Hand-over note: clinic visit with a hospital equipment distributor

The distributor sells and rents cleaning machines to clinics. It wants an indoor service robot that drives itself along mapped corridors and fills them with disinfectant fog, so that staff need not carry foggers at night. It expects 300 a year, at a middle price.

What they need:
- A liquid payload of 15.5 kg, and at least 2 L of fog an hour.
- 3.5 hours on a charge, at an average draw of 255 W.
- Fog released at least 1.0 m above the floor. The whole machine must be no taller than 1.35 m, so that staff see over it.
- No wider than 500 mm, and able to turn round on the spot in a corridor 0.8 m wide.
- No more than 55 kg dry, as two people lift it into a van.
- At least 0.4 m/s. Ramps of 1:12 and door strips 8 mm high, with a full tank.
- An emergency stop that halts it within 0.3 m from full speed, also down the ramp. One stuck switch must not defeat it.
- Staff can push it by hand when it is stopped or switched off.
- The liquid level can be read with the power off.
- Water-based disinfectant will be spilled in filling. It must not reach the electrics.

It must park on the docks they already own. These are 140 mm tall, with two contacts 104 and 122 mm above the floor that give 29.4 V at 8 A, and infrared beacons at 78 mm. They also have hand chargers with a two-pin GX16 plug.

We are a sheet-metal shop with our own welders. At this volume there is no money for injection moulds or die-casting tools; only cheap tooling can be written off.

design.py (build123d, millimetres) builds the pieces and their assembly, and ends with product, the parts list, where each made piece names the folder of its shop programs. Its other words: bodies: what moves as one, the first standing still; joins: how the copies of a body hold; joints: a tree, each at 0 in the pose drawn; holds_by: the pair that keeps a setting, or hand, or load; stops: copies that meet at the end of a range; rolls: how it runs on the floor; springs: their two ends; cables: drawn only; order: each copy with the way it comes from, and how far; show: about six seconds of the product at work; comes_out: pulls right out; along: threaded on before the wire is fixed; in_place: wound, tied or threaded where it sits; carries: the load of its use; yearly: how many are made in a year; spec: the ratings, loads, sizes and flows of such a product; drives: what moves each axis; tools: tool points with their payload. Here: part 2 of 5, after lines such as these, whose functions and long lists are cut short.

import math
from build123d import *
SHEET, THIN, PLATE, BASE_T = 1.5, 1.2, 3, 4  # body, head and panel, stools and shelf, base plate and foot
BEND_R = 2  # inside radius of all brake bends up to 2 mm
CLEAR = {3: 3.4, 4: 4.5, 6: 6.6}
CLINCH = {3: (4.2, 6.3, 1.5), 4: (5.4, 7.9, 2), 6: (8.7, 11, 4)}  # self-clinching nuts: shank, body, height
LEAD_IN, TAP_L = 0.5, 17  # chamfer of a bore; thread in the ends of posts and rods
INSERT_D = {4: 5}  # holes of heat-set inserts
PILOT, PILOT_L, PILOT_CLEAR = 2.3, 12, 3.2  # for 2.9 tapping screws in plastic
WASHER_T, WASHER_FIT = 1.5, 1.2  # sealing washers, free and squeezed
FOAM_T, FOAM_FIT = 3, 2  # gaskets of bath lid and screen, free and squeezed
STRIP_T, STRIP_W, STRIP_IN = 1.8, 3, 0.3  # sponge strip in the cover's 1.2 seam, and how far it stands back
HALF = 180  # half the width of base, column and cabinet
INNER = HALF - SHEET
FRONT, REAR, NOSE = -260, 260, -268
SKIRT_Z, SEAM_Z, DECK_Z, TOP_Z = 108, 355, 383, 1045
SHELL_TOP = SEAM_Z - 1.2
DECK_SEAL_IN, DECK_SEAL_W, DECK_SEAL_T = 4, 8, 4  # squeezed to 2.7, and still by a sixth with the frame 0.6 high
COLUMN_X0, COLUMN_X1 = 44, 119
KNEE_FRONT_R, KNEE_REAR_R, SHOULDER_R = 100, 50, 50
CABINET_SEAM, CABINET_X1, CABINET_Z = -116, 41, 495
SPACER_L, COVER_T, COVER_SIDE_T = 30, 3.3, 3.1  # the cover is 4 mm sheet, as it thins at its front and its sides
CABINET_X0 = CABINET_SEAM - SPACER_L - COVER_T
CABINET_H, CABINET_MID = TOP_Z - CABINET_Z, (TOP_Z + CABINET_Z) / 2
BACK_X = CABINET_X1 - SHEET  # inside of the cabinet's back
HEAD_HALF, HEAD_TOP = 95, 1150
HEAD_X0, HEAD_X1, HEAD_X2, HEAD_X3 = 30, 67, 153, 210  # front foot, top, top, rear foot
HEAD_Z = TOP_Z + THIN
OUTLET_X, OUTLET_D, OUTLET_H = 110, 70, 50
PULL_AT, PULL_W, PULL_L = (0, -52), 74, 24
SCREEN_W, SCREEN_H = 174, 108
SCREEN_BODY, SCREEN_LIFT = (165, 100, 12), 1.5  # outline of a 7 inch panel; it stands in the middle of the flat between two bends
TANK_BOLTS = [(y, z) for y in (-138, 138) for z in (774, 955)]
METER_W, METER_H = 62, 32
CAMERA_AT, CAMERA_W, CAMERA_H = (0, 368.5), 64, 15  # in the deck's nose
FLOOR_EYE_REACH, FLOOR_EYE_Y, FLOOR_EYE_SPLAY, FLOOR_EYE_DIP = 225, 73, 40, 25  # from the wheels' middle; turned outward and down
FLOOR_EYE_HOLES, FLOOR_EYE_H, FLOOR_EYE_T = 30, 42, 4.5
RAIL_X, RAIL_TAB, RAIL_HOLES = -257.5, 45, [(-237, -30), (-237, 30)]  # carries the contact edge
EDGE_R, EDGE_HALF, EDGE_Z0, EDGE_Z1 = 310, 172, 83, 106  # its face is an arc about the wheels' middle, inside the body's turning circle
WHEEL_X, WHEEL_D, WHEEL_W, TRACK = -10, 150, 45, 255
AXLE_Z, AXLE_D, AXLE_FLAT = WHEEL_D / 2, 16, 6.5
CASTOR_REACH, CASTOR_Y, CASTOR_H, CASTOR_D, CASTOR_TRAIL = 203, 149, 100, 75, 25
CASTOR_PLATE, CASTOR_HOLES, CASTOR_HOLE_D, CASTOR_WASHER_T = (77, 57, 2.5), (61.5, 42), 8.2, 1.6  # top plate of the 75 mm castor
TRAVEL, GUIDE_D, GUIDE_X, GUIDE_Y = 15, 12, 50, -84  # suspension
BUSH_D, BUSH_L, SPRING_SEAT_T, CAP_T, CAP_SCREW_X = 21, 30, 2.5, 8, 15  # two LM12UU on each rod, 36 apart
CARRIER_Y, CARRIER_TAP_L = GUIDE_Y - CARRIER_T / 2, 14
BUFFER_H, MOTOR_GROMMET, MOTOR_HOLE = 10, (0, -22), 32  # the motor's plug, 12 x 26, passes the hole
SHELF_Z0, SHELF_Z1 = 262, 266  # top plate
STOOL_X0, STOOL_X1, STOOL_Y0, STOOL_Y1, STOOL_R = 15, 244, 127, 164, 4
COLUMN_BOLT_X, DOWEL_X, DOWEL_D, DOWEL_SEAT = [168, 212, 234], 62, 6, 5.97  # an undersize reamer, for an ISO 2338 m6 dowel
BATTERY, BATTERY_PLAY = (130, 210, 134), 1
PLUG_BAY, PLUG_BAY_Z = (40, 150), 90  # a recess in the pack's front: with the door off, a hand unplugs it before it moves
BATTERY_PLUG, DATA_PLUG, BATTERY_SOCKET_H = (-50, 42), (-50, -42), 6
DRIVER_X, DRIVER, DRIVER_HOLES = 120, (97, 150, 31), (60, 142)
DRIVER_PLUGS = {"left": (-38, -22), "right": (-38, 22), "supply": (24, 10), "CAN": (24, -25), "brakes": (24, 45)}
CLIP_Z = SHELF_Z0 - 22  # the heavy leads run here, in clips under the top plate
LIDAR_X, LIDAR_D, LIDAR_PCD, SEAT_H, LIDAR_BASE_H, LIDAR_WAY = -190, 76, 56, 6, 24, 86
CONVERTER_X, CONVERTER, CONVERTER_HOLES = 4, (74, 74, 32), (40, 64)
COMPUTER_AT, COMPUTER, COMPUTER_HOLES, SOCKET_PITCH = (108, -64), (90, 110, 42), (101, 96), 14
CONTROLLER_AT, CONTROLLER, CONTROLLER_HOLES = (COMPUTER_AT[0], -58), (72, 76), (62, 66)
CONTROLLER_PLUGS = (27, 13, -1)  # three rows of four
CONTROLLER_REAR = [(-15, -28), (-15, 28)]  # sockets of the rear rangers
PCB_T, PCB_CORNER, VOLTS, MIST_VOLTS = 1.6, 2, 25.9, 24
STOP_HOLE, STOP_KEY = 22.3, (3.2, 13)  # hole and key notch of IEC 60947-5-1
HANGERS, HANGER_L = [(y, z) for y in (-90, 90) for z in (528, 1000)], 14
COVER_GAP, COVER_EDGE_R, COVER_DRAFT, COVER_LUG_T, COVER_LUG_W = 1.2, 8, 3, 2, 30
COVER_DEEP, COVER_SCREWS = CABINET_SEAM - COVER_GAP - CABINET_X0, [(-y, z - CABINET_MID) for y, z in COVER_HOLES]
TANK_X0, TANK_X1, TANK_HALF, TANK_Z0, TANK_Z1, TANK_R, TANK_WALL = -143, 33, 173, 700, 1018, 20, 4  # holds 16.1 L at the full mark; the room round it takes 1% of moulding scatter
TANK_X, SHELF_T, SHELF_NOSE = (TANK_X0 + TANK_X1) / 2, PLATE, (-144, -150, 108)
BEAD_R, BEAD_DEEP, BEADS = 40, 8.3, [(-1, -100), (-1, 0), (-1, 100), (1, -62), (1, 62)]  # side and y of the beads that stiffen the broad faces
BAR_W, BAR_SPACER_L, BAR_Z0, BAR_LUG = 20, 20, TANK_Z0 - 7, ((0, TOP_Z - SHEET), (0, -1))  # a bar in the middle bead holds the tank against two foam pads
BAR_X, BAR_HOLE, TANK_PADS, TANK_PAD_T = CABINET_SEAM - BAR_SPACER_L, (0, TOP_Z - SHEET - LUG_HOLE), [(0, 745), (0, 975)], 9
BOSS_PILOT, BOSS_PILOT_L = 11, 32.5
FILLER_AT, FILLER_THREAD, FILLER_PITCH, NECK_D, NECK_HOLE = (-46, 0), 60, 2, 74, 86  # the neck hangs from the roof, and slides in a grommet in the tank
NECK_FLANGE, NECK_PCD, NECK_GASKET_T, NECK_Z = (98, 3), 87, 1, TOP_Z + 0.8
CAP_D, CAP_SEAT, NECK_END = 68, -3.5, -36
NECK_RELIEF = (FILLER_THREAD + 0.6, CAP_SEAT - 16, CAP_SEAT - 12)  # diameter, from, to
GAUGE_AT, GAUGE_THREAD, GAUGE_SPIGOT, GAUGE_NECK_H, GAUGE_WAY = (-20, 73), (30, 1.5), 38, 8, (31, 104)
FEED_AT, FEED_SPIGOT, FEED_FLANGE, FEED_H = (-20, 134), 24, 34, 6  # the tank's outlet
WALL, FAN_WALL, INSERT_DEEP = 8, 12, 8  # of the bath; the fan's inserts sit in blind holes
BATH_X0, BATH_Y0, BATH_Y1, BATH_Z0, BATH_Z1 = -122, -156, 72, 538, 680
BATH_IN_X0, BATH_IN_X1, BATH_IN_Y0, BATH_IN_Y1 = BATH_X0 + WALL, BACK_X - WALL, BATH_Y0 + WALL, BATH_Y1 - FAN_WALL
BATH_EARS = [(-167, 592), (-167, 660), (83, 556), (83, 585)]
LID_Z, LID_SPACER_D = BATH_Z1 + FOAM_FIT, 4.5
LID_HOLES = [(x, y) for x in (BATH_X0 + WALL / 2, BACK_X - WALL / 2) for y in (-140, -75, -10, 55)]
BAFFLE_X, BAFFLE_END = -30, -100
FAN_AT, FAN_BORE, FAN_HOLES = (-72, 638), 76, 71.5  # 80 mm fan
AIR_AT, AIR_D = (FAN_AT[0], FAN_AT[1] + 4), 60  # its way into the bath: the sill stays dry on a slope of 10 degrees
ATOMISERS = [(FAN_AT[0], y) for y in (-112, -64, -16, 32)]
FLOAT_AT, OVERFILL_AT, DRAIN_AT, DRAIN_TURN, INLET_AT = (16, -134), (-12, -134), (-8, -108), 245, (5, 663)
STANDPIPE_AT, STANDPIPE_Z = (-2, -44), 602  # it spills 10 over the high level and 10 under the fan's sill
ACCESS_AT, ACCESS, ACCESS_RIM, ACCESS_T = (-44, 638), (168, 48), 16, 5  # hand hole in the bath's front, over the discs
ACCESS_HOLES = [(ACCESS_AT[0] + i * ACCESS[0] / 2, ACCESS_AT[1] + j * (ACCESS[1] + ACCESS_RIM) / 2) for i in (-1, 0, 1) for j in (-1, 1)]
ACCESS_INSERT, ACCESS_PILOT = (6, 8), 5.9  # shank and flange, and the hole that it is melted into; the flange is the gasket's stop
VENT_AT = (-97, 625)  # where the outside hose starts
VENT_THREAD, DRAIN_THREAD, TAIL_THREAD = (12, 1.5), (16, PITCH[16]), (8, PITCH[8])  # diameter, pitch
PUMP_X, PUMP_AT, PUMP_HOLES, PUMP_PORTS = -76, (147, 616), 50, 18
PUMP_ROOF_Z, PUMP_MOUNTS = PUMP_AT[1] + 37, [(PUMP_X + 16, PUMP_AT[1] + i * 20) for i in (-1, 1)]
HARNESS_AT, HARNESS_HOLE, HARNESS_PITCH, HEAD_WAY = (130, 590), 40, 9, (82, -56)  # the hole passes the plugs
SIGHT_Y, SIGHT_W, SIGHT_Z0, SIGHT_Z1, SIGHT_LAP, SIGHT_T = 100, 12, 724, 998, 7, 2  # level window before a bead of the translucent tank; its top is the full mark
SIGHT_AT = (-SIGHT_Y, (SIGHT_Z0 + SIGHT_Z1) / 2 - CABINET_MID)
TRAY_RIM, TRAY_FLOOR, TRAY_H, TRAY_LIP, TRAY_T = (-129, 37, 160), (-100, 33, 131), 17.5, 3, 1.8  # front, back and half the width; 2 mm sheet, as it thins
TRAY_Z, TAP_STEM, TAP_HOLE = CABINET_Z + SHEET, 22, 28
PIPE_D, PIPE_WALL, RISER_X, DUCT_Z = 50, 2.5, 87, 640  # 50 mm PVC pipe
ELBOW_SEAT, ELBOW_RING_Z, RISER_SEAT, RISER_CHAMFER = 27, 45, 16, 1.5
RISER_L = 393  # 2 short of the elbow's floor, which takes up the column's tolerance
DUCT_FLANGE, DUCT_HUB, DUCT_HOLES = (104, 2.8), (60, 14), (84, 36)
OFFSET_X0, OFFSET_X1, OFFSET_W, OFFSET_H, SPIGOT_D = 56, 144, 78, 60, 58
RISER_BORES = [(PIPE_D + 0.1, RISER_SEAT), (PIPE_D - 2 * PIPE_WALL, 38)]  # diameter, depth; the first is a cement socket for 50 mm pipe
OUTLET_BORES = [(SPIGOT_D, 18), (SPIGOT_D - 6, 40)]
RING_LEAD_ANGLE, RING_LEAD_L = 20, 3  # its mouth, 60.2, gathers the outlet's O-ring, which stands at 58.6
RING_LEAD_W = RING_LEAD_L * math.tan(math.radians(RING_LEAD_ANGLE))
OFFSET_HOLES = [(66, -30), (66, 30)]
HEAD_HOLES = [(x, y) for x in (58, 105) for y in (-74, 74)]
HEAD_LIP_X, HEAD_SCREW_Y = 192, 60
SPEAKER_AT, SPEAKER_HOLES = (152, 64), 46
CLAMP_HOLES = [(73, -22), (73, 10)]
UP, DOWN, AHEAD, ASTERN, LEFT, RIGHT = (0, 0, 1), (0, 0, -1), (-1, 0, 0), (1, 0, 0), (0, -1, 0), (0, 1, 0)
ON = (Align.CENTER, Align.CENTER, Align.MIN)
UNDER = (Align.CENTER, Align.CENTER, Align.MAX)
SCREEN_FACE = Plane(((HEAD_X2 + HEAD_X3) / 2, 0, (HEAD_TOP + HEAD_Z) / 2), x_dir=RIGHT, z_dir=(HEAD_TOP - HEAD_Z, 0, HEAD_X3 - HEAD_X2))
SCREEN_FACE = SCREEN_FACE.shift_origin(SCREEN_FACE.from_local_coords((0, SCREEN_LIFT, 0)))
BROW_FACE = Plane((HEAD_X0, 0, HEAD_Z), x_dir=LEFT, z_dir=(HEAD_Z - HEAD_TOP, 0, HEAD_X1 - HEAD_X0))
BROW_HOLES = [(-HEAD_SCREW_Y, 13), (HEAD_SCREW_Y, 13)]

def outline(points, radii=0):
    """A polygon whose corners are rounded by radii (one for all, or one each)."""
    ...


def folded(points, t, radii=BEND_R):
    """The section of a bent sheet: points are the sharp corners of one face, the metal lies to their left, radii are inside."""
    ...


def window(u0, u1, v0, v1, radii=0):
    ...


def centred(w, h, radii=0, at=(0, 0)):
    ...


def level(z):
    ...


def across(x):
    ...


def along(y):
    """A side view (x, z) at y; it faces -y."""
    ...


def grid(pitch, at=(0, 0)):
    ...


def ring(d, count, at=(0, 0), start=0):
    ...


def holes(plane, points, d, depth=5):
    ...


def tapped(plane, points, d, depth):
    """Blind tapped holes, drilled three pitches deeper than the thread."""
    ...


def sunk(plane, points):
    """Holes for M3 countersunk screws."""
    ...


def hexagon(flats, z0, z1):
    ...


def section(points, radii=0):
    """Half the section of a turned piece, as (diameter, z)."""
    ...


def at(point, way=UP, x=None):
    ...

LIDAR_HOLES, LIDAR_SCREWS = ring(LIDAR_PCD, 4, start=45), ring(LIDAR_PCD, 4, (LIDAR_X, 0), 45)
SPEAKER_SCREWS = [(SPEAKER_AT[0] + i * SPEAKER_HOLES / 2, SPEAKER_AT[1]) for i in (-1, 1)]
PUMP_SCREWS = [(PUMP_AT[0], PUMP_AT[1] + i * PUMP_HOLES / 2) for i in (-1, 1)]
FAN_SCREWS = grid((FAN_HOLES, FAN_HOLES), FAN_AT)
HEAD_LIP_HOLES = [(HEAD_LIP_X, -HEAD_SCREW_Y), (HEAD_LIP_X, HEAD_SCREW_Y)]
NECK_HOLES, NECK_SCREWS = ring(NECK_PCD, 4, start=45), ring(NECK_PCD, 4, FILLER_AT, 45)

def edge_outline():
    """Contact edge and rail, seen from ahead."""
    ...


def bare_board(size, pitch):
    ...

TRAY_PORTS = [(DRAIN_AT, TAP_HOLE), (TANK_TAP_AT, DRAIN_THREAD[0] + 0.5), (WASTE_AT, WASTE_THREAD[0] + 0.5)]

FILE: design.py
def cabinet_outline(inset=0):
    return centred(2 * (HALF - inset), CABINET_H - 2 * inset, SHOULDER_R - inset, (0, CABINET_MID))


def make_cabinet_wrap():
    deep = CABINET_X1 - CABINET_SEAM
    with BuildPart() as wrap:
        extrude(across(CABINET_SEAM) * cabinet_outline(), deep)
        extrude(across(CABINET_SEAM) * cabinet_outline(SHEET), deep, mode=Mode.SUBTRACT)
        extrude(along(-INNER) * centred(46, 17, 8.5, (VENT_AT[0] - 14.5, VENT_AT[1])), SHEET, mode=Mode.SUBTRACT)  # notch for the hose's elbow
        holes(level(TOP_Z), [FILLER_AT], NECK_D + 0.6)
        holes(level(TOP_Z), NECK_SCREWS, CLINCH[3][0])
        holes(level(CABINET_Z), [DRAIN_AT], TAP_HOLE + 8)
        for point, d in TRAY_PORTS[1:]:
            holes(level(CABINET_Z), [point], d)
        holes(along(HALF), PUMP_MOUNTS, CLEAR[4])
        for k in range(8):  # air inlet, in the right side
            extrude(along(HALF) * centred(8, 30, 4, (-74 + 12 * k, 566)), SHEET, mode=Mode.SUBTRACT)
    return wrap.part


def make_cabinet_back():
    face = across(BACK_X)
    with BuildPart() as back:
        extrude(face * cabinet_outline(SHEET), SHEET)
        holes(face, TANK_BOLTS, BOSS_PILOT + 0.3)
        holes(face, HANGERS, CLEAR[6])
        holes(face, [(0, DUCT_Z)], PIPE_D + 8)
        holes(face, [HARNESS_AT], HARNESS_HOLE)
        holes(face, BATH_EARS, CLINCH[4][0])
    return back.part


def make_tank_shelf():
    t = SHELF_T
    with BuildPart() as shelf:
        extrude(across(CABINET_SEAM + 2) * folded([(-INNER, TANK_Z0 + 18), (-INNER, TANK_Z0 - t), (INNER, TANK_Z0 - t), (INNER, TANK_Z0 + 18)], t, STOOL_R), BACK_X - CABINET_SEAM - 2)
        extrude(level(TANK_Z0) * window(SHELF_NOSE[0], CABINET_SEAM + 2, *SHELF_NOSE[1:], [4, 0, 0, 4]), -t)
        room = FEED_FLANGE / 2 + 5
        extrude(level(TANK_Z0) * window(CABINET_X0, FEED_AT[0] + room, FEED_AT[1] - room, FEED_AT[1] + room, 12), -t, mode=Mode.SUBTRACT)  # for the tank's outlet
        extrude(level(TANK_Z0) * window(BAR_X - PLATE, BAR_X + 0.4, -BAR_W / 2 - 0.3, BAR_W / 2 + 0.3), -t, mode=Mode.SUBTRACT)  # for the bar's foot
        holes(level(TANK_Z0), [GAUGE_WAY], 10)
    return shelf.part


def make_tank_bar():
    with BuildPart() as bar:
        extrude(across(BAR_X) * outline([(4 - BAR_W / 2, BAR_Z0), (BAR_W / 2 - 4, BAR_Z0), (BAR_W / 2, BAR_Z0 + 4), (BAR_W / 2, BAR_HOLE[1] + 7), (-BAR_W / 2, BAR_HOLE[1] + 7), (-BAR_W / 2, BAR_Z0 + 4)], 2), -PLATE)
        holes(across(BAR_X), [BAR_HOLE], CLEAR[4])
    return bar.part


def make_tank_pad():
    with BuildPart() as pad:
        extrude(centred(50, 30, 3), TANK_PAD_T)
    return pad.part


def make_pump_bracket():
    """Screwed to the cabinet's side; its roof keeps drips off the motor."""
    edge, half = PUMP_AT[0] - 24, PUMP_HOLES / 2 + 6
    with BuildPart() as bracket:
        extrude(level(PUMP_AT[1]) * folded([(PUMP_X + 26, INNER), (PUMP_X, INNER), (PUMP_X, edge)], SHEET), half, both=True)
        extrude(along(edge) * folded([(PUMP_X + 43, PUMP_ROOF_Z), (PUMP_X, PUMP_ROOF_Z), (PUMP_X, PUMP_AT[1])], SHEET), -48)
        holes(across(PUMP_X), [PUMP_AT], 30)
        holes(across(PUMP_X), PUMP_SCREWS, CLINCH[3][0])
        holes(along(INNER), PUMP_MOUNTS, CLINCH[4][0])
    return bracket.part


def cover_body(inset=0, front=0):
    """The front cover's outside, or its room, from the rim at z = 0."""
    with BuildPart() as body:
        extrude(centred(2 * (HALF - inset), CABINET_H - 2 * inset, SHOULDER_R - inset), COVER_DEEP - front, taper=COVER_DRAFT)
        fillet(body.edges().group_by(Axis.Z)[-1], COVER_EDGE_R - inset)
    return body.part


def make_front_cover():
    with BuildPart() as cover:
        add(cover_body())
        add(cover_body(COVER_SIDE_T, COVER_T), mode=Mode.SUBTRACT)
        holes(level(COVER_DEEP), COVER_SCREWS, CLEAR[4])
        extrude(level(COVER_DEEP) * centred(SIGHT_W, SIGHT_Z1 - SIGHT_Z0, SIGHT_W / 2, SIGHT_AT), -COVER_T, mode=Mode.SUBTRACT)  # level window
    return cover.part


def make_sight_pane():
    with BuildPart() as pane:
        extrude(centred(SIGHT_W + 2 * SIGHT_LAP, SIGHT_Z1 - SIGHT_Z0 + 2 * SIGHT_LAP, 6), SIGHT_T)
    return pane.part


def tray_body(inset):
    """The drip tray, or its room, upside down as it is formed: x as in the robot, y the other way."""
    def plan(z, sizes, radius, sides, back):
        return level(z) * window(sizes[0] + sides, sizes[1] - back, sides - sizes[2], sizes[2] - sides, radius - sides)

    with BuildPart() as body:
        loft([plan(0, TRAY_RIM, 14, inset, inset), plan(TRAY_LIP - 0.6 * inset, TRAY_RIM, 14, inset + 0.2, inset + 0.2),
              plan(TRAY_H - inset, TRAY_FLOOR, 8, 0.25 * inset, 0.8 * inset)], ruled=True)
        fillet(body.edges().group_by(Axis.Z)[-1], 4 - inset)
    return body.part


def make_drip_tray():
    """Lies under bath, pump and valve; what it catches goes by a hose to the floor, past the base's electrics."""
    with BuildPart() as tray:
        add(tray_body(0))
        add(tray_body(TRAY_T), mode=Mode.SUBTRACT)
        for (x, y), d in TRAY_PORTS:
            holes(level(TRAY_H), [(x, -y)], d, 2)
    return tray.part


def tank_body(inset):
    """The tank's outside, or its room, about the middle of its bottom."""
    deep, high = TANK_X1 - TANK_X0, TANK_Z1 - TANK_Z0
    with BuildPart() as body:
        with Locations((0, 0, high / 2)):
            Box(deep - 2 * inset, 2 * (TANK_HALF - inset), high - 2 * inset)
        fillet(body.edges(), TANK_R - inset)
        with Locations(*[(i * (deep / 2 + BEAD_R - BEAD_DEEP), y, high / 2) for i, y in BEADS]):
            Cylinder(BEAD_R + inset, high, mode=Mode.SUBTRACT)
    return body.part


TANK_TOP_HOLES = [((FILLER_AT[0] - TANK_X, FILLER_AT[1]), NECK_HOLE), ((GAUGE_AT[0] - TANK_X, GAUGE_AT[1]), GAUGE_SPIGOT + 0.4)]
TANK_FEED, FEED_D = (FEED_AT[0] - TANK_X, FEED_AT[1]), FEED_SPIGOT + 0.5


def make_tank():
    top = level(TANK_Z1 - TANK_Z0)
    with BuildPart() as tank:
        add(tank_body(0))
        add(tank_body(TANK_WALL), mode=Mode.SUBTRACT)
        for point, d in TANK_TOP_HOLES:
            holes(top, [point], d)
        holes(Plane.XY, [TANK_FEED], FEED_D)
    return tank.part


def make_tank_boss():
    """Welded into the cabinet's back, behind the tank. Its pilot stands in the bolt tube, and its screw clamps cabinet, tube and column: no plastic is in the stack."""
    with BuildPart() as boss:
        revolve(section([(0, -PLATE), (20, -PLATE), (20, 0), (BOSS_PILOT, 0), (BOSS_PILOT, BOSS_PILOT_L - 1), (BOSS_PILOT - 2, BOSS_PILOT_L), (0, BOSS_PILOT_L)]), Axis.Z)
        tapped(level(BOSS_PILOT_L), [(0, 0)], 6, TAP_L)
    return boss.part


def neck_body():
    (relief, low, high), (flange, top) = NECK_RELIEF, NECK_FLANGE
    with BuildPart() as body:
        revolve(section([(54, NECK_END), (NECK_D - 3, NECK_END), (NECK_D, NECK_END + 3), (NECK_D, 0), (flange, 0), (flange, top - 0.5), (flange - 1, top), (CAP_D + 0.6, top),
                         (CAP_D + 0.6, CAP_SEAT), (FILLER_THREAD, CAP_SEAT), (FILLER_THREAD, high), (relief, high), (relief, low), (54, low)]), Axis.Z)
    return body.part


def make_filler_neck():
    """Sealed on the cabinet's roof, so that a spill stays outside; z = 0 is its flange's underside."""
    with BuildPart() as neck:
        add(neck_body())
        sunk(level(NECK_FLANGE[1]), NECK_HOLES)
    return neck.part


def make_filler_gasket():
    with BuildPart() as gasket:
        Cylinder(NECK_FLANGE[0] / 2, NECK_GASKET_T, align=ON)
        Hole(NECK_D / 2 + 0.2)
        holes(Plane.XY, NECK_HOLES, CLEAR[3])
    return gasket.part


def welded_boss(thread_d, spigot, flange, high):
    """A tapped boss whose spigot stands in the tank's wall; z = 0 is the tank's outside."""
    with BuildPart() as boss:
        revolve(section([(thread_d, -TANK_WALL), (spigot - 1, -TANK_WALL), (spigot, 0.5 - TANK_WALL), (spigot, 0), (flange, 0), (flange, high - 0.5), (flange - 1, high), (thread_d, high)]), Axis.Z)
    return boss.part


def make_tank_outlet():
    return welded_boss(DRAIN_THREAD[0], FEED_SPIGOT, FEED_FLANGE, FEED_H)


def make_gauge_neck():
    return welded_boss(GAUGE_THREAD[0], GAUGE_SPIGOT, 48, GAUGE_NECK_H)


def make_bath_front():
    with BuildPart() as wall:
        extrude(across(BATH_X0) * window(BATH_Y0, BATH_Y1, BATH_Z0, BATH_Z1), WALL)
        extrude(across(BATH_X0) * centred(*ACCESS, 10, ACCESS_AT), WALL, mode=Mode.SUBTRACT)
        holes(across(BATH_X0), ACCESS_HOLES, ACCESS_PILOT, WALL)
        holes(level(BATH_Z1), LID_HOLES[:4], PILOT, PILOT_L)
    return wall.part


def access_outline():
    return centred(ACCESS[0] + 20, ACCESS[1] + 2 * ACCESS_RIM, 6, ACCESS_AT)


def make_bath_door():
    """Comes off by six thumb screws, to clean the floats and to change the discs."""
    with BuildPart() as door:
        extrude(across(BATH_X0 - FOAM_FIT) * access_outline(), -ACCESS_T)
        holes(across(BATH_X0), ACCESS_HOLES, CLEAR[4], 10)
    return door.part


def make_door_gasket():
    with BuildPart() as gasket:
        extrude(across(BATH_X0) * access_outline(), -FOAM_T)
        extrude(across(BATH_X0) * centred(*ACCESS, 10, ACCESS_AT), -FOAM_T, mode=Mode.SUBTRACT)
        holes(across(BATH_X0), ACCESS_HOLES, ACCESS_INSERT[1])
    return gasket.part


def make_bath_back():
    left, right = BATH_Y0 - 20, BATH_Y1 + 20
    with BuildPart() as wall:
        shape = [(BATH_Y0, BATH_Z0), (right, BATH_Z0), (right, 600), (BATH_Y1, 600), (BATH_Y1, BATH_Z1), (left, BATH_Z1), (left, 578), (BATH_Y0, 578)]
        extrude(across(BATH_IN_X1) * outline(shape, [0, 4, 4, 4, 0, 4, 4, 4]), WALL)
        holes(across(BACK_X), [(0, DUCT_Z)], 60.3, 10)
        holes(across(BACK_X), BATH_EARS, CLEAR[4], 10)
        holes(level(BATH_Z1), LID_HOLES[4:], PILOT, PILOT_L)
    return wall.part


def make_bath_vent_end():
    with BuildPart() as wall:
        extrude(along(BATH_IN_Y0) * window(BATH_IN_X0, BATH_IN_X1, BATH_Z0, BATH_Z1), WALL)
        holes(along(BATH_Y0), [VENT_AT], VENT_THREAD[0], 10)
    return wall.part


def make_bath_fan_end():
    face = along(BATH_Y1)
    with BuildPart() as wall:
        extrude(face * window(BATH_IN_X0, BATH_IN_X1, BATH_Z0, BATH_Z1), FAN_WALL)
        holes(face, [AIR_AT], AIR_D, FAN_WALL)
        holes(face, FAN_SCREWS, INSERT_D[4], INSERT_DEEP)
        holes(face, [INLET_AT], TAIL_THREAD[0], FAN_WALL)
    return wall.part


def make_bath_floor():
    with BuildPart() as floor:
        extrude(level(BATH_Z0) * window(BATH_IN_X0, BATH_IN_X1, BATH_IN_Y0, BATH_IN_Y1), WALL)
        holes(level(BATH_Z0), ATOMISERS, 30.4, 10)
        holes(level(BATH_Z0), [FLOAT_AT, OVERFILL_AT], 10.4, 10)
        holes(level(BATH_Z0), [DRAIN_AT, STANDPIPE_AT], DRAIN_THREAD[0], 10)
    return floor.part


def make_bath_baffle():
    with BuildPart() as baffle:
        extrude(across(BAFFLE_X) * window(BAFFLE_END, BATH_IN_Y1, BATH_Z0 + WALL, LID_Z - 1), WALL)
        for y in (-55, 20):  # the liquid passes under it
            extrude(across(BAFFLE_X) * centred(40, 24, 6, (y, BATH_Z0 + WALL)), WALL, mode=Mode.SUBTRACT)
    return baffle.part


def make_bath_lid():
    with BuildPart() as lid:
        extrude(window(BATH_X0, BACK_X - 0.5, BATH_Y0, BATH_Y1, 3), WALL)
        holes(Plane.XY, LID_HOLES, PILOT_CLEAR, 10)
    return lid.part


def make_bath_gasket():
    with BuildPart() as gasket:
        extrude(window(BATH_X0, BACK_X - 0.5, BATH_Y0, BATH_Y1, 3), FOAM_T)
        extrude(window(BATH_IN_X0, BATH_IN_X1, BATH_IN_Y0, BATH_IN_Y1), FOAM_T, mode=Mode.SUBTRACT)
        holes(Plane.XY, LID_HOLES, LID_SPACER_D)
    return gasket.part


SOCKET_RING_Z, OUTLET_RING_Z, GROOVE_W, GROOVE_H = 9, -53, 2.8, 1.7  # O-rings of 2 mm cord, squeezed 15%
SOCKET_GROOVE = (PIPE_D + 2 * GROOVE_H, SOCKET_RING_Z - GROOVE_W / 2, SOCKET_RING_Z + GROOVE_W / 2)  # diameter, from, to
OUTLET_GROOVE = (SPIGOT_D - 2 * GROOVE_H, OUTLET_RING_Z - GROOVE_W / 2, OUTLET_RING_Z + GROOVE_W / 2)


def make_mist_socket():
    bore, (groove, a, b) = PIPE_D + 0.4, SOCKET_GROOVE
    with BuildPart() as socket:
        revolve(section([(bore + 2, 0), (59, 0), (60, 0.5), (60, WALL), (68, WALL), (68, 16), (bore, 16), (bore, b), (groove, b), (groove, a), (bore, a), (bore, 2)]), Axis.Z)
    return socket.part


def make_riser():
    """Cemented into the offset block, and lifts out with it; its foot is pushed into the elbow's O-ring."""
    bore = PIPE_D - 2 * PIPE_WALL
    with BuildPart() as pipe:
        revolve(section([(bore, 0), (PIPE_D - 2 * RISER_CHAMFER, 0), (PIPE_D, RISER_CHAMFER), (PIPE_D, RISER_L), (bore, RISER_L)]), Axis.Z)
    return pipe.part


def duct_flange_body():
    (flange, thick), (hub, long) = DUCT_FLANGE, DUCT_HUB
    with BuildPart() as body:
        revolve(section([(PIPE_D + 0.1, -thick), (flange, -thick), (flange, 0), (hub, 0), (hub, long - 0.5), (hub - 1, long), (PIPE_D + 1.1, long), (PIPE_D + 0.1, long - 0.5)]), Axis.Z)
    return body.part


def make_duct_flange():
    """Cemented on the elbow's spigot, and holds it to the column's front, which is z = 0."""
    with BuildPart() as flange:
        add(duct_flange_body())
        sunk(Plane((0, 0, -DUCT_FLANGE[1]), x_dir=ASTERN, z_dir=DOWN), grid(DUCT_HOLES))
    return flange.part


# ---- Head

HEAD_PATH = [(HEAD_X3, HEAD_Z), (HEAD_X2, HEAD_TOP), (HEAD_X1, HEAD_TOP), (HEAD_X0, HEAD_Z)]
HEAD_LEAN = (HEAD_X1 - HEAD_X0) / (HEAD_TOP - HEAD_Z)


def make_head_wrap():
    with BuildPart() as wrap:
        extrude(Plane.XZ * folded([(HEAD_LIP_X - 8, HEAD_Z), *HEAD_PATH], THIN), HEAD_HALF - THIN, both=True)
        extrude(SCREEN_FACE * centred(SCREEN_BODY[0] + 1, SCREEN_BODY[1] + 1, 2), -THIN, mode=Mode.SUBTRACT)
        holes(level(HEAD_TOP), [(OUTLET_X, 0)], SPIGOT_D + 3)
        holes(level(HEAD_Z), HEAD_LIP_HOLES, CLINCH[4][0], 2)
        holes(BROW_FACE, BROW_HOLES, CLEAR[4], 2)
    return wrap.part


def make_head_side():
    heel = HEAD_X3 + THIN * (HEAD_X3 - HEAD_X2) / (HEAD_TOP - HEAD_Z)
    with BuildPart() as side:
        extrude(Plane.XZ * outline([(heel, TOP_Z), *HEAD_PATH[1:3], (HEAD_X0 - THIN * HEAD_LEAN, TOP_Z)], [BEND_R + THIN] * 3 + [0]), THIN)
    return side.part

def make_head_floor():
    x = HEAD_X0 + THIN * (math.hypot(1, HEAD_LEAN) - HEAD_LEAN)
    with BuildPart() as floor:
        extrude(Plane.XZ * folded([(x + 21 * HEAD_LEAN, TOP_Z + 21), (x, TOP_Z), (HEAD_X3 - 7, TOP_Z)], THIN), HEAD_HALF - THIN - 0.4, both=True)
        face = level(TOP_Z)
        holes(face, [(RISER_X, 0)], PIPE_D + 2, 2)
        holes(face, [HEAD_WAY], 20, 2)
        holes(face, HEAD_HOLES + OFFSET_HOLES + HEAD_LIP_HOLES, CLEAR[4], 2)
        holes(face, SPEAKER_SCREWS, CLEAR[3], 2)
        holes(face, [SPEAKER_AT, *ring(13, 6, SPEAKER_AT), *ring(25, 12, SPEAKER_AT, 15)], 3.5, 2)
        holes(BROW_FACE, BROW_HOLES, CLINCH[4][0], 3)
    return floor.part


def make_screen_gasket():
    with BuildPart() as gasket:
        extrude(centred(SCREEN_W, SCREEN_H, 5), FOAM_T)
        extrude(centred(SCREEN_BODY[0] + 1, SCREEN_BODY[1] + 1, 2), FOAM_T, mode=Mode.SUBTRACT)
    return gasket.part


def make_screen_clamp():
    """Drawn about the screen's seat: it lies on the module's back and bears on the head's inside, which squeezes the gasket."""
    back, edge = -SCREEN_BODY[2], SCREEN_BODY[0] / 2 + 4
    middle = (CLAMP_HOLES[0][1] + CLAMP_HOLES[1][1]) / 2
    with BuildPart() as clamp:
        extrude(along(middle) * folded([(edge, -FOAM_FIT - THIN), (edge, back), (edge - 22, back)], THIN), 24, both=True)
        holes(level(back), CLAMP_HOLES, CLEAR[3])
    return clamp.part


def make_offset_block():
    """Leads the mist from the riser across to the outlet."""
    with BuildPart() as block:
        extrude(window(OFFSET_X0, OFFSET_X1, -OFFSET_W / 2, OFFSET_W / 2, 6), OFFSET_H)
        for d, depth in RISER_BORES:
            holes(Plane.XY, [(RISER_X, 0)], d, depth)
        for d, depth in OUTLET_BORES:
            holes(level(OFFSET_H), [(OUTLET_X, 0)], d, depth)
        with Locations((OUTLET_X, 0, OFFSET_H)):
            Cone(SPIGOT_D / 2, SPIGOT_D / 2 + RING_LEAD_W, RING_LEAD_L, align=UNDER, mode=Mode.SUBTRACT)  # lead-in for the O-ring
        holes(Plane.XY, OFFSET_HOLES, CLEAR[4], OFFSET_H)
    return block.part


def make_outlet():
    spigot, end, (groove, a, b) = SPIGOT_D - 0.3, -61, OUTLET_GROOVE
    with BuildPart() as outlet:
        revolve(section([(48, end), (spigot - 2, end), (spigot, end + 2), (spigot, a), (groove, a), (groove, b), (spigot, b), (spigot, 0), (OUTLET_D, 0),
                         (OUTLET_D, OUTLET_H - 0.8), (OUTLET_D - 1.6, OUTLET_H), (OUTLET_D - 7, OUTLET_H), (OUTLET_D - 7, 20), (48, 5)]), Axis.Z)
    return outlet.part


# ---- Standard parts

def make_cap_screw(d, length):  # ISO 4762
    head, key = {3: (5.5, 2.5), 4: (7, 3), 6: (10, 5)}[d]
    with BuildPart() as screw:
        revolve(section([(0, -length), (0.8 * d, -length), (d, 0.1 * d - length), (d, 0), (head, 0), (head, 0.9 * d), (0.9 * head, d), (0, d)]), Axis.Z)
        with BuildSketch(level(d)):
            RegularPolygon(key / 2, 6, major_radius=False)
        extrude(amount=-0.55 * d, mode=Mode.SUBTRACT)
    return screw.part


def make_button_screw(d, length):  # ISO 7380
    head, key = {3: (5.7, 2), 4: (7.6, 2.5), 6: (10.5, 4)}[d]
    high = 0.55 * d
    with BuildPart() as screw:
        revolve(section([(0, -length), (0.8 * d, -length), (d, 0.1 * d - length), (d, 0), (head, 0), (head, 0.15 * high), (0.88 * head, 0.45 * high), (0.66 * head, 0.8 * high), (0.46 * head, high), (0, high)]), Axis.Z)
        with BuildSketch(level(high)):
            RegularPolygon(key / 2, 6, major_radius=False)
        extrude(amount=-0.6 * high, mode=Mode.SUBTRACT)
    return screw.part


def make_sunk_screw(length):  # ISO 10642 M3
    with BuildPart() as screw:
        revolve(section([(0, -length), (2.4, -length), (3, 0.3 - length), (3, -1.86), (6.72, 0), (0, 0)]), Axis.Z)
        with BuildSketch():
            RegularPolygon(1, 6, major_radius=False)
        extrude(amount=-1.1, mode=Mode.SUBTRACT)
    return screw.part


def make_tapping_screw(length):  # 2.9 pan head
    with BuildPart() as screw:
        revolve(section([(0, -length), (0.6, -length), (2.9, 2.3 - length), (2.9, 0), (5.5, 0), (5.5, 1.4), (3.6, 2.4), (0, 2.4)]), Axis.Z)
    return screw.part


def make_lock_nut(d):  # ISO 10511
    flats, high, top = {3: (5.5, 2.4, 3.9), 6: (10, 5.2, 7)}[d]
    with BuildPart() as nut:
        with BuildSketch():
            RegularPolygon(flats / 2, 6, major_radius=False)
        extrude(amount=high)
        Cylinder(0.45 * flats, top, align=ON)
        Hole(d / 2)
    return nut.part


def make_clinch_nut(d):
    shank, body, high = CLINCH[d]
    with BuildPart() as nut:
        revolve(section([(d, -0.9), (shank, -0.9), (shank, 0), (body, 0), (body, high), (d, high)]), Axis.Z)
    return nut.part


def make_stud(d, length):
    with BuildPart() as stud:
        Cylinder(d / 2, length, align=ON)
        chamfer(stud.edges().group_by(Axis.Z)[-1], 0.1 * d)
    return stud.part


def make_sleeve(outside, bore, z0, z1):
    """Clinch standoffs, heat-set inserts, bearing rings, seals and washers."""
    with BuildPart() as sleeve:
        revolve(section([(bore, z0), (outside, z0), (outside, z1), (bore, z1)]), Axis.Z)
    return sleeve.part


def make_dowel():  # ISO 2338 6 x 16
    with BuildPart() as dowel:
        Cylinder(DOWEL_D / 2, 16, align=ON)
        chamfer(dowel.edges().filter_by(GeomType.CIRCLE), 0.6)
    return dowel.part


def make_o_ring(bore):
    with BuildPart() as seal:
        Torus(bore / 2 + 1, 1)
    return seal.part


def make_hose_clip(hose):
    """A turn of spring wire that bites into its hose."""
    with BuildPart() as clip:
        Torus(hose / 2 + 0.3, 0.5)
    return clip.part


def make_grommet(hole, panel, lip, *bores):
    """bores: (x, y, diameter) for each lead."""
    with BuildPart() as grommet:
        half = [(0, 2), (lip, 2), (lip, 0), (hole, 0)]
        rounds = [0, 0.8, 0.5, 0]
        revolve(section(half + [(d, -panel - z) for d, z in half[::-1]], rounds + rounds[::-1]), Axis.Z)
        for x, y, d in bores:
            holes(Plane.XY, [(x, y)], d, panel + 3)
    return grommet.part


def make_cable_clip():
    """Stuck on at z = 0; it grips a 7 mm lead that runs along x."""
    high = SHELF_Z0 - CLIP_Z
    with BuildPart() as clip:
        Box(16, 16, 2, align=ON)
        Box(6, 4, high - 4, align=ON)
        with Locations(at((0, 0, high), ASTERN)):
            Cylinder(5.5, 6)
            Cylinder(3.5, 6, mode=Mode.SUBTRACT)
        with Locations((0, 0, high)):
            Box(6, 5, 6, align=ON, mode=Mode.SUBTRACT)
    return clip.part


TERMINAL_T, TERMINAL_L, TERMINAL_D = 0.8, 12, 3.4


def make_ring_terminal():
    with BuildPart() as terminal:
        Cylinder(2.75, TERMINAL_T, align=ON)
        extrude(window(0, TERMINAL_L - 2, -1.5, 1.5), TERMINAL_T)
        with Locations(at((TERMINAL_L, 0, TERMINAL_D / 2), AHEAD)):
            Cylinder(TERMINAL_D / 2 - 0.05, 6, align=ON)
        Hole(1.6)
    return terminal.part


def make_panel_nut(thread, flats, high=3):
    with BuildPart() as nut:
        with BuildSketch():
            RegularPolygon(flats / 2, 6, major_radius=False)
            Circle(thread / 2, mode=Mode.SUBTRACT)
        extrude(amount=high)
    return nut.part


def make_spacer(length):  # M4, male and female
    with BuildPart() as spacer:
        hexagon(7, 0, length)
        Cylinder(2, 6, align=UNDER)
        holes(level(length), [(0, 0)], 4, 10)
    return spacer.part


def make_thumb_screw():  # DIN 653 M4 x 12
    with BuildPart() as screw:
        revolve(section([(0, -12), (3.2, -12), (4, -11.6), (4, 0), (16, 0), (16, 3), (15, 3.5), (0, 3.5)]), Axis.Z)
    return screw.part


def make_door_insert():  # M4, flanged, closed at its end
    shank, flange = ACCESS_INSERT
    with BuildPart() as insert:
        revolve(section([(0, -WALL), (shank, -WALL), (shank, 0), (flange, 0), (flange, FOAM_FIT), (4, FOAM_FIT), (4, 1.5 - WALL), (0, 1.5 - WALL)]), Axis.Z)
    return insert.part


def make_deck_seal():
    with BuildPart() as strip:
        for inset, radius, mode in ((DECK_SEAL_IN, 4, Mode.ADD), (DECK_SEAL_IN + DECK_SEAL_W, 1, Mode.SUBTRACT)):
            extrude(level(SHELL_TOP) * window(NOSE + inset, REAR - inset, inset - HALF, HALF - inset, radius), DECK_SEAL_T, mode=mode)
    return strip.part


def make_cover_seal():
    with BuildPart() as strip:
        extrude(across(CABINET_SEAM - COVER_GAP) * cabinet_outline(STRIP_IN), STRIP_T)
        extrude(across(CABINET_SEAM - COVER_GAP) * cabinet_outline(STRIP_IN + STRIP_W), STRIP_T, mode=Mode.SUBTRACT)
    return strip.part


def make_column_seal():
    """An arch between cabinet and column, which leads a spill round the column's windows."""
    thick = 4.2
    with BuildPart() as strip:
        extrude(across(COLUMN_X0) * cabinet_outline(2), -thick)
        extrude(across(COLUMN_X0) * cabinet_outline(7), -thick, mode=Mode.SUBTRACT)
        extrude(across(COLUMN_X0) * window(-HALF, HALF, CABINET_Z, CABINET_Z + SHOULDER_R), -thick, mode=Mode.SUBTRACT)
    return strip.part


def make_guide_bush():  # LM12UU, at the small limit of its outside
    with BuildPart() as bush:
        Cylinder(BUSH_D / 2 - 0.01, BUSH_L, align=UNDER)
        chamfer(bush.edges().filter_by(GeomType.CIRCLE), 0.4)
        Hole(GUIDE_D / 2 + 0.02)
    return bush.part


def make_buffer():
    with BuildPart() as buffer:
        revolve(section([(0, -10), (6, -10), (6, 0), (20, 0), (20, BUFFER_H - 1), (18, BUFFER_H), (0, BUFFER_H)]), Axis.Z)
    return buffer.part


# ---- Hub servo wheel
HUB_Z0 = TRACK / 2 - WHEEL_W / 2 + CARRIER_Y
HUB_Z1, HUB_D, HUB_BORE, HUB_TAIL = HUB_Z0 + WHEEL_W, 128, 121, 37
HUB_BEARINGS = (12, 37)  # two 6003, 17 x 35 x 10
STACK_Z0, STACK_Z1 = 14, 39  # stator and magnets, with room for the end windings on both sides
WEB_Z0, WEB_Z1 = 23, 26  # the stator's web, between the encoder's reader and the brake's magnet
BRAKE_D, BRAKE_BORE, BRAKE_Z = 69, 46, 42  # the brake's magnet, inside the stator's ring, and its pole face
LINING_D, LINING_BORE, LINING_Z = 118, 104, 45.5  # springs press the brake's plate with 180 N on a lining at the shell's rim
BRAKE_LIFT = 0.15  # the coil lifts the plate, whose back has a non-magnetic foil of 0.05, so that it drops in quickly


def make_hub_axle():
    with BuildPart() as axle:
        revolve(section([(9, -HUB_TAIL), (AXLE_D - 2, -HUB_TAIL), (AXLE_D, 1 - HUB_TAIL), (AXLE_D, 0), (22, 0), (22, HUB_BEARINGS[0]), (17, HUB_BEARINGS[0]),
                         (17, HUB_BEARINGS[1] + 10), (0, HUB_BEARINGS[1] + 10), (0, 28), (9, 28)]), Axis.Z)  # hollow for the motor's cable
        extrude(window(-AXLE_D, AXLE_D, -AXLE_D, -AXLE_FLAT), -HUB_TAIL, mode=Mode.SUBTRACT)
    return axle.part


def make_hub_stator():
    with BuildPart() as stator:
        revolve(section([(17, 22), (22, 22), (22, WEB_Z0), (70, WEB_Z0), (70, STACK_Z0), (110, STACK_Z0), (110, STACK_Z1), (70, STACK_Z1), (70, WEB_Z1), (22, WEB_Z1),
                         (22, 37), (17, 37)]), Axis.Z)
        with Locations((0, 0, (STACK_Z0 + STACK_Z1) / 2)), PolarLocations(53, 27):
            Box(6, 2.5, 30, mode=Mode.SUBTRACT)  # slot mouths between the wound teeth
    return stator.part


def make_hub_magnets():
    with BuildPart() as magnets:
        revolve(section([(111.2, STACK_Z0), (HUB_BORE, STACK_Z0), (HUB_BORE, STACK_Z1), (111.2, STACK_Z1)]), Axis.Z)
        with Locations((0, 0, (STACK_Z0 + STACK_Z1) / 2)), PolarLocations(56, 30):
            Box(3, 1, 30, mode=Mode.SUBTRACT)  # 30 poles on a steel ring
    return magnets.part


def make_hub_shell():
    with BuildPart() as shell:
        revolve(section([(HUB_BORE, HUB_Z0 + 4), (HUB_D, HUB_Z0 + 4), (HUB_D, HUB_Z1 - 1), (HUB_D - 2, HUB_Z1), (0, HUB_Z1), (0, 48), (30, 48), (30, 47), (35, 47),
                         (35, HUB_BEARINGS[1]), (44, HUB_BEARINGS[1]), (44, 47), (HUB_BORE, 47)]), Axis.Z)
    return shell.part


def make_hub_cover():
    with BuildPart() as cover:
        revolve(section([(32, HUB_Z0), (HUB_D, HUB_Z0), (HUB_D, HUB_Z0 + 4), (44, HUB_Z0 + 4), (44, 22), (35, 22), (35, HUB_BEARINGS[0]), (32, HUB_BEARINGS[0])]), Axis.Z)
    return cover.part


def make_hub_tyre():
    with BuildPart() as tyre:
        revolve(Plane.XZ * window(HUB_D / 2, WHEEL_D / 2, HUB_Z0, HUB_Z1, [0, 8, 8, 0]), Axis.Z)
    return tyre.part


# ---- Castor; the plate's top is z = 0 and the wheel trails at -x
CASTOR_AXLE = (-CASTOR_TRAIL, 0, CASTOR_D / 2 - CASTOR_H)
CASTOR_W, FORK_GAP, FORK_T, FORK_TOP, RACE_D = 25, 32.4, 2.5, -11.5, 50


def make_castor_plate():
    with BuildPart() as plate:
        extrude(centred(*CASTOR_PLATE[:2], 6), -CASTOR_PLATE[2])
        holes(Plane.XY, grid(CASTOR_HOLES), CASTOR_HOLE_D)
        revolve(section([(0, -2), (36, -2), (36, -3), (46, -6.5), (10, -6.5), (10, -14.1), (15, -14.1), (10, -16.5), (0, -16.5)]), Axis.Z)  # upper race and king pin
    return plate.part


def make_castor_fork():
    with BuildPart() as fork:
        legs = FORK_GAP / 2 + FORK_T
        extrude(Plane.YZ * folded([(legs, -CASTOR_H), (legs, FORK_TOP), (-legs, FORK_TOP), (-legs, -CASTOR_H)], FORK_T, 4), CASTOR_D, both=True)
        cheek = [(RACE_D / 2, FORK_TOP), (3 - RACE_D / 2, FORK_TOP), (-CASTOR_TRAIL - 13, CASTOR_AXLE[2] - 11), (-CASTOR_TRAIL + 9, CASTOR_AXLE[2] - 11), (RACE_D / 2, FORK_TOP - 16)]
        extrude(Plane.XZ * outline(cheek, [0, 0, 9, 12, 6]), CASTOR_D, both=True, mode=Mode.INTERSECT)
        revolve(section([(0, FORK_TOP), (RACE_D, FORK_TOP), (RACE_D - 4, -6.6), (0, -6.6)]), Axis.Z)  # lower race
        holes(level(FORK_TOP), [(0, 0)], 10.2, 8)
        holes(Plane.XZ, [CASTOR_AXLE[::2]], 8, 30)
    return fork.part


def make_castor_axle():
    legs = FORK_GAP / 2 + FORK_T
    with BuildPart() as axle:
        Cylinder(4, 2 * legs)
        with BuildSketch(level(legs), level(-legs - 5)):
            RegularPolygon(6.5, 6, major_radius=False)
        extrude(amount=5)
    return axle.part


def make_castor_hub():
    rim, boss = CASTOR_W / 2, FORK_GAP / 2 - 0.2
    half = [(8.2, boss), (20, boss), (20, rim - 4), (44, rim - 4), (46, rim), (54, rim)]
    with BuildPart() as hub:
        revolve(section(half + [(d, -z) for d, z in half[::-1]]), Axis.Z)
    return hub.part


def make_castor_tread():
    with BuildPart() as tread:
        revolve(Plane.XZ * window(27, CASTOR_D / 2, -CASTOR_W / 2, CASTOR_W / 2, [0, 6, 6, 0]), Axis.Z)
    return tread.part


# ---- Electrical units

def make_battery():
    with BuildPart() as pack:
        Box(*BATTERY, align=ON)
        fillet(pack.edges(), 4)
        extrude(level(PLUG_BAY_Z) * centred(2 * PLUG_BAY[0], PLUG_BAY[1], 6, (-BATTERY[0] / 2, 0)), BATTERY[2], mode=Mode.SUBTRACT)
        with Locations((*BATTERY_PLUG, PLUG_BAY_Z)):
            Box(10, 18, BATTERY_SOCKET_H, align=ON)  # XT60 socket
        with Locations((*DATA_PLUG, PLUG_BAY_Z)):
            Box(8, 12, BATTERY_SOCKET_H, align=ON)  # data socket
        extrude(across(-BATTERY[0] / 2) * centred(90, 18, 6, (0, PLUG_BAY_Z - 20)), 12, mode=Mode.SUBTRACT)  # grip
    return pack.part


def make_wheel_driver():
    with BuildPart() as driver:
        Box(*DRIVER[:2], 3, align=ON)
        Box(DRIVER[0], DRIVER[1] - 20, DRIVER[2], align=ON)
        holes(Plane.XY, grid(DRIVER_HOLES), CLEAR[4])
        with Locations(*[(x, y, DRIVER[2]) for x, y in DRIVER_PLUGS.values()]):
            Box(12, 26, 8, align=ON)  # keyed sockets
    return driver.part


def make_converter():
    with BuildPart() as converter:
        Box(*CONVERTER[:2], 4, align=ON)
        Box(CONVERTER[0], CONVERTER[1] - 20, CONVERTER[2], align=ON)
        with Locations((0, 0, CONVERTER[2])), GridLocations(1, 7, 1, 7):
            Box(CONVERTER[0], 4, 12, mode=Mode.SUBTRACT)  # fins
        holes(Plane.XY, grid(CONVERTER_HOLES), CLEAR[4])
    return converter.part


def make_computer():
    with BuildPart() as computer:
        extrude(centred(*COMPUTER[:2], 6), COMPUTER[2])
        extrude(centred(COMPUTER_HOLES[0] + 11, COMPUTER[1], 3), PLATE)  # mounting ears
        with Locations((0, 0, COMPUTER[2])), GridLocations(8, 1, 9, 1):
            Box(4, COMPUTER[1], 14, mode=Mode.SUBTRACT)  # fins
        with Locations((COMPUTER[0] / 2, 0, 22)), GridLocations(1, SOCKET_PITCH, 1, 6):
            Box(6, 12, 8)  # sockets
        holes(Plane.XY, grid(COMPUTER_HOLES), CLEAR[4])
    return computer.part


def make_controller():
    with BuildPart() as controller:
        add(bare_board(CONTROLLER, CONTROLLER_HOLES))
        with Locations((-18, -8, PCB_T)):
            Box(14, 14, 1.6, align=ON)  # microcontroller
        with Locations((-22, 12, PCB_T)):
            Box(5, 5, 1, align=ON)  # inertial sensor
        with Locations(*[(x, 0, PCB_T) for x in CONTROLLER_PLUGS]), GridLocations(1, 14, 1, 4):
            Box(6, 11, 7, align=ON)  # keyed sockets
        with Locations(*[(x, y, PCB_T) for x, y in CONTROLLER_REAR]):
            Box(6, 11, 7, align=ON)
    return controller.part


def make_lidar_base():
    with BuildPart() as base:
        revolve(section([(0, 0), (LIDAR_D, 0), (LIDAR_D, LIDAR_BASE_H - 2), (LIDAR_D - 4, LIDAR_BASE_H), (12, LIDAR_BASE_H), (12, LIDAR_BASE_H + 10), (0, LIDAR_BASE_H + 10)]), Axis.Z)
        holes(Plane.XY, LIDAR_HOLES, 3, 8)
    return base.part


def make_lidar_head():
    with BuildPart() as head:
        revolve(section([(12.1, 0.2), (70, 0.2), (68, 19), (62, 22), (0, 22), (0, 10.1), (12.1, 10.1)]), Axis.Z)
        holes(across(-35), [(-9, 11), (9, 11)], 11, 4)  # laser and receiver
    return head.part


def make_barrel(head, head_h, thread, length):
    """A ranger or dock receiver with a threaded barrel; z = 0 is the panel's outside."""
    with BuildPart() as sensor:
        revolve(section([(0, -length), (thread, -length), (thread, 0), (head, 0), (head, head_h - 0.6), (head - 1.2, head_h), (0, head_h)]), Axis.Z)
    return sensor.part


def make_floor_eye():
    """Hangs from z = 0, and looks along -x and down. Splayed, it meets the floor 170 ahead of its castor and 25 outside that castor's track,
    so that a stair's edge is seen more than the 150 of a stop before the castor gets there, at any slant."""
    low, lean = -FLOOR_EYE_H, math.tan(math.radians(FLOOR_EYE_DIP))
    with BuildPart() as sensor:
        extrude(centred(16, FLOOR_EYE_HOLES + 10, 3), -FLOOR_EYE_T)
        extrude(Plane.XZ * outline([(8, 0), (-8, 0), (-8, low + 14), (14 * lean - 8, low), (8, low)]), 9, both=True)
        holes(Plane((7 * lean - 8, 0, low + 7), x_dir=RIGHT, z_dir=(-1, 0, -lean)), [(-4, 0), (4, 0)], 5, 1)  # emitter and receiver
        holes(Plane.XY, [(0, -FLOOR_EYE_HOLES / 2), (0, FLOOR_EYE_HOLES / 2)], CLEAR[4])
    return sensor.part


def make_contact_edge():
    """A foam bumper with a switching strip behind its face; it leads the nose by 52, and gives 45."""
    with BuildPart() as edge:
        extrude(across(RAIL_X) * edge_outline(), -EDGE_R)
        with Locations((WHEEL_X, 0, 0)):
            Cylinder(EDGE_R, SKIRT_Z, align=ON, mode=Mode.INTERSECT)
    return edge.part


STOP_TRAVEL, STOP_RISE, BUTTON_TRAVEL = 5, 39, 2.5
NUT_PANEL = 2  # the buttons' nuts are drawn behind a panel this thick


def make_stop_body():
    with BuildPart() as body:
        Cylinder(29.5 / 2, 11, align=ON)
        fillet(body.edges().group_by(Axis.Z)[-1], 1.2)
        Cylinder(11, 13, align=UNDER)
        extrude(window(0, STOP_KEY[1] - 0.2, 0.1 - STOP_KEY[0] / 2, STOP_KEY[0] / 2 - 0.1), -NUT_PANEL)  # key
        holes(level(11), [(0, 0)], 18.34, STOP_TRAVEL + 1)  # the head's stem slides here
    return body.part


def make_stop_head():
    with BuildPart() as head:
        with Locations((0, 0, STOP_RISE)):
            Cylinder(15, 19, align=UNDER)
        fillet(head.edges().group_by(Axis.Z)[-1], 9.5)
        fillet(head.edges().group_by(Axis.Z)[0], 1.5)
        with Locations((0, 0, 10.2)):
            Cylinder(9.02, 26, align=ON)
        with BuildSketch(level(STOP_RISE)):  # arrows that show the way to turn
            for k, point in enumerate(ring(11.4, 3)):
                SlotArc(CenterArc((0, 0), 5.7, 120 * k, 60), 1.05)
                with Locations(Location(point, 120 * k + 30)):
                    RegularPolygon(2.1, 3)
        extrude(amount=-0.7, mode=Mode.SUBTRACT)
    return head.part


def make_stop_nut():
    with BuildPart() as nut:
        extrude(level(-NUT_PANEL) * Face(Wire.make_circle(14.5)), -6)
        holes(Plane.XY, ring(29, 12), 2.9, 10)
        Hole(11)
    return nut.part


def make_stop_contacts():
    back = -47
    with BuildPart() as contacts:
        extrude(level(-13) * centred(29.5, 29.5, 2), -6)
        with Locations((0, 0, back)), GridLocations(10, 1, 2, 1):
            Box(9.7, 38, 28, align=ON)
        with Locations((0, 0, back + 8)), GridLocations(10, 38, 2, 2):
            Box(4.5, 12, 4.5, mode=Mode.SUBTRACT)  # the wires go in here
        holes(level(back), grid((10, 28)), 6.5, 3)
        with Locations((0, 0, back + 1)), GridLocations(10, 28, 2, 2):
            Cylinder(2.75, 2.4, align=ON)  # terminal screws
            Box(5.5, 1, 1.6, mode=Mode.SUBTRACT)
    return contacts.part


def make_button_body():
    with BuildPart() as body:
        floor = -0.6 - BUTTON_TRAVEL
        revolve(section([(0, -30), (17, -30), (17, -16), (19, -16), (19, 0), (22, 0), (22, 1.2), (20.4, 2), (14.7, 2), (14.7, floor), (0, floor)]), Axis.Z)
        with Locations((0, 0, -30)), GridLocations(4.75, 1, 3, 1):
            Box(0.5, 2.8, 7, align=UNDER)
        holes(Plane.YZ, [(0, -35)], 1.2, 6)
    return body.part


def make_button_cap():
    with BuildPart() as cap:
        revolve(Plane.XZ * window(0, 7.25, -0.5, 2.3, [0, 0, 0.25, 0]), Axis.Z)
    return cap.part


def make_button_nut():
    with BuildPart() as nut:
        with BuildSketch(level(-NUT_PANEL)):
            RegularPolygon(11, 6, major_radius=False)
            Circle(9.54, mode=Mode.SUBTRACT)
        extrude(amount=-3)
    return nut.part


def make_charge_socket():
    with BuildPart() as socket:
        revolve(section([(0, -14), (16, -14), (16, 0), (19, 0), (19, 2), (16, 2), (16, 6), (13.2, 6), (13.2, -3), (0, -3)]), Axis.Z)
        with Locations((0, 0, -18)), GridLocations(7.6, 1, 2, 1):
            Cylinder(1, 21, align=ON)
    return socket.part


def barbs(half, wide, panel):
    """Two catches, 0.7 high, that spring out behind a panel whose outside is z = 0."""
    for i in (-1, 1):
        extrude(Plane.XZ * outline([(i * (half - 0.5), -panel), (i * (half + 0.7), -panel), (i * half, -panel - 5), (i * (half - 0.5), -panel - 5)]), wide / 2, both=True)


def make_meter():
    with BuildPart() as meter:
        extrude(centred(METER_W + 6, METER_H + 6, 2), 2)
        extrude(centred(METER_W, METER_H), -20)
        extrude(level(-20) * centred(METER_W - 2.4, METER_H - 2.4), 16, mode=Mode.SUBTRACT)
        barbs(METER_W / 2, 10, SHEET)
    return meter.part


def make_camera():
    with BuildPart() as camera:
        extrude(centred(CAMERA_W + 5, CAMERA_H + 4, 2), 1.5)
        extrude(centred(CAMERA_W, CAMERA_H), -20)
        extrude(level(-20) * centred(CAMERA_W - 2.4, CAMERA_H - 2.4), 16, mode=Mode.SUBTRACT)
        holes(level(1.5), [(-20, 0), (0, 0), (20, 0)], 8, 0.6)  # two lenses and the projector
        barbs(CAMERA_W / 2, 8, SHEET)
    return camera.part


def make_pull():
    with BuildPart() as pull:
        extrude(centred(PULL_W + 4, PULL_L + 4, 3), 1)
        extrude(centred(PULL_W, PULL_L, 2), -14)
        extrude(level(1) * centred(PULL_W - 2.4, PULL_L - 2.4, 1), -13.5, mode=Mode.SUBTRACT)
        barbs(PULL_W / 2, 8, THIN)
    return pull.part


def make_antenna():
    with BuildPart() as antenna:
        extrude(centred(58, 22, 3), 10)
        chamfer(antenna.edges().group_by(Axis.Z)[-1], 1.5)
        Cylinder(4, 6, align=UNDER)  # the lead's exit
    return antenna.part


def make_screen():
    with BuildPart() as screen:
        extrude(centred(SCREEN_W, SCREEN_H, 5), 2)
        extrude(centred(*SCREEN_BODY[:2], 2), -SCREEN_BODY[2])
        extrude(level(2) * centred(155, 87), -0.2, mode=Mode.SUBTRACT)  # the lit area
        holes(level(-SCREEN_BODY[2]), CLAMP_HOLES + [(-x, y) for x, y in CLAMP_HOLES], 3, 7)
    return screen.part


def make_speaker():
    with BuildPart() as speaker:
        extrude(centred(SPEAKER_HOLES + 8, 9, 4), 6)
        revolve(section([(0, 0), (36, 0), (36, 7), (22, 12), (22, 17), (0, 17)]), Axis.Z)
        revolve(section([(0, 0), (31, 0), (10, 6), (0, 5)]), Axis.Z, mode=Mode.SUBTRACT)
        holes(Plane.XY, [(-SPEAKER_HOLES / 2, 0), (SPEAKER_HOLES / 2, 0)], 3, 7)
    return speaker.part


# ---- Bought parts of the mist unit

def make_fan_frame():
    with BuildPart() as frame:
        extrude(centred(80, 80, 4), 25)
        holes(Plane.XY, [(0, 0)], FAN_BORE, 30)
        Cylinder(17.5, 3, align=ON)
        with PolarLocations(27.5, 4):
            Box(24, 4, 3, align=ON)
        Cylinder(4, 15, align=ON)  # bearing tube
        holes(Plane.XY, grid((FAN_HOLES, FAN_HOLES)), CLEAR[4], 30)
    return frame.part


def make_fan_rotor():
    with BuildPart() as rotor:
        revolve(section([(8.1, 3.2), (35, 3.2), (35, 23), (32, 24.5), (0, 24.5), (0, 15.1), (8.1, 15.1)]), Axis.Z)
        with Locations((0, 0, 14)), PolarLocations(25, 7):
            Box(21, 22, 1.2, rotation=(48, 0, 0))
    return rotor.part


def make_fan_filter():
    with BuildPart() as guard:
        extrude(centred(80, 80, 4), 5)
        for k in range(7):
            extrude(centred(64 - 5 * abs(k - 3) ** 1.5, 7, 0, (0, 9 * (k - 3))), 5, mode=Mode.SUBTRACT)
        holes(Plane.XY, grid((FAN_HOLES, FAN_HOLES)), CLEAR[4], 10)
    return guard.part


def make_atomiser():
    """z = 0 is its seat; the nose reaches up through the bath's floor and carries the disc."""
    with BuildPart() as unit:
        revolve(section([(0, -20), (44, -20), (44, 0), (30, 0), (30, 16), (21, 16), (20, 13), (0, 13)]), Axis.Z)
    return unit.part


def make_float_switch(*heights):
    with BuildPart() as switch:
        floats = [p for z in heights for p in ((8, z), (20, z), (22, z + 2), (22, z + 8), (20, z + 10), (8, z + 10))]
        revolve(section([(0, -18), (10, -18), (10, 0), (20, 0), (20, 5), (8, 5), *floats, (8, 62), (0, 62)]), Axis.Z)
    return switch.part


FLOAT_Z, BATH_FLOATS, OVERFILL_FLOAT = BATH_Z0 + WALL + WASHER_FIT, (24, 40), 45  # they switch 26, 42 and 47 over the discs


def make_standpipe():
    """z = 0 is its seat on the sealing washer; the duckbill at its foot passes liquid, and keeps the mist in."""
    d, top = DRAIN_THREAD[0], STANDPIPE_Z - FLOAT_Z
    with BuildPart() as pipe:
        revolve(section([(10, top), (14, top), (14, 4), (22, 4), (22, 0), (d, 0), (d, -12), (13, -12), (13, -18), (8, -28), (0, -28), (0, -27), (6, -27), (10, -18)]), Axis.Z)
        hexagon(19, 4, 9)
        holes(level(4), [(0, 0)], 10, 6)
    return pipe.part


GAUGE_Z = TANK_Z1 + GAUGE_NECK_H + WASHER_FIT


def make_tank_gauge():
    """z = 0 is its seat on the sealing washer; one float tells empty, and one tells full a litre before the brim."""
    deep, d = TANK_Z0 + 12 - GAUGE_Z, GAUGE_THREAD[0]
    with BuildPart() as gauge:
        revolve(section([(0, deep), (10, deep), (10, deep + 6), (25, deep + 6), (25, deep + 32), (10, deep + 32),
                         (10, -56), (25, -56), (25, -30), (10, -30), (10, -13), (d, -13), (d, 0), (40, 0), (40, 2), (0, 2)]), Axis.Z)
        with BuildSketch(level(2)):
            RegularPolygon(15, 6, major_radius=False, rotation=30)
        extrude(amount=6)
    return gauge.part


def make_filler_cap():
    """Flush with the neck's flange; z = 0 is its seat."""
    top = NECK_FLANGE[1] - CAP_SEAT
    with BuildPart() as cap:
        revolve(section([(2, -7), (52, -7), (52, -11), (FILLER_THREAD, -11), (FILLER_THREAD, 0), (CAP_D, 0), (CAP_D, top - 1), (CAP_D - 2, top), (2, top)]), Axis.Z)
        holes(level(top), [(0, -14), (0, 14)], 20, 10)  # finger pits
    return cap.part
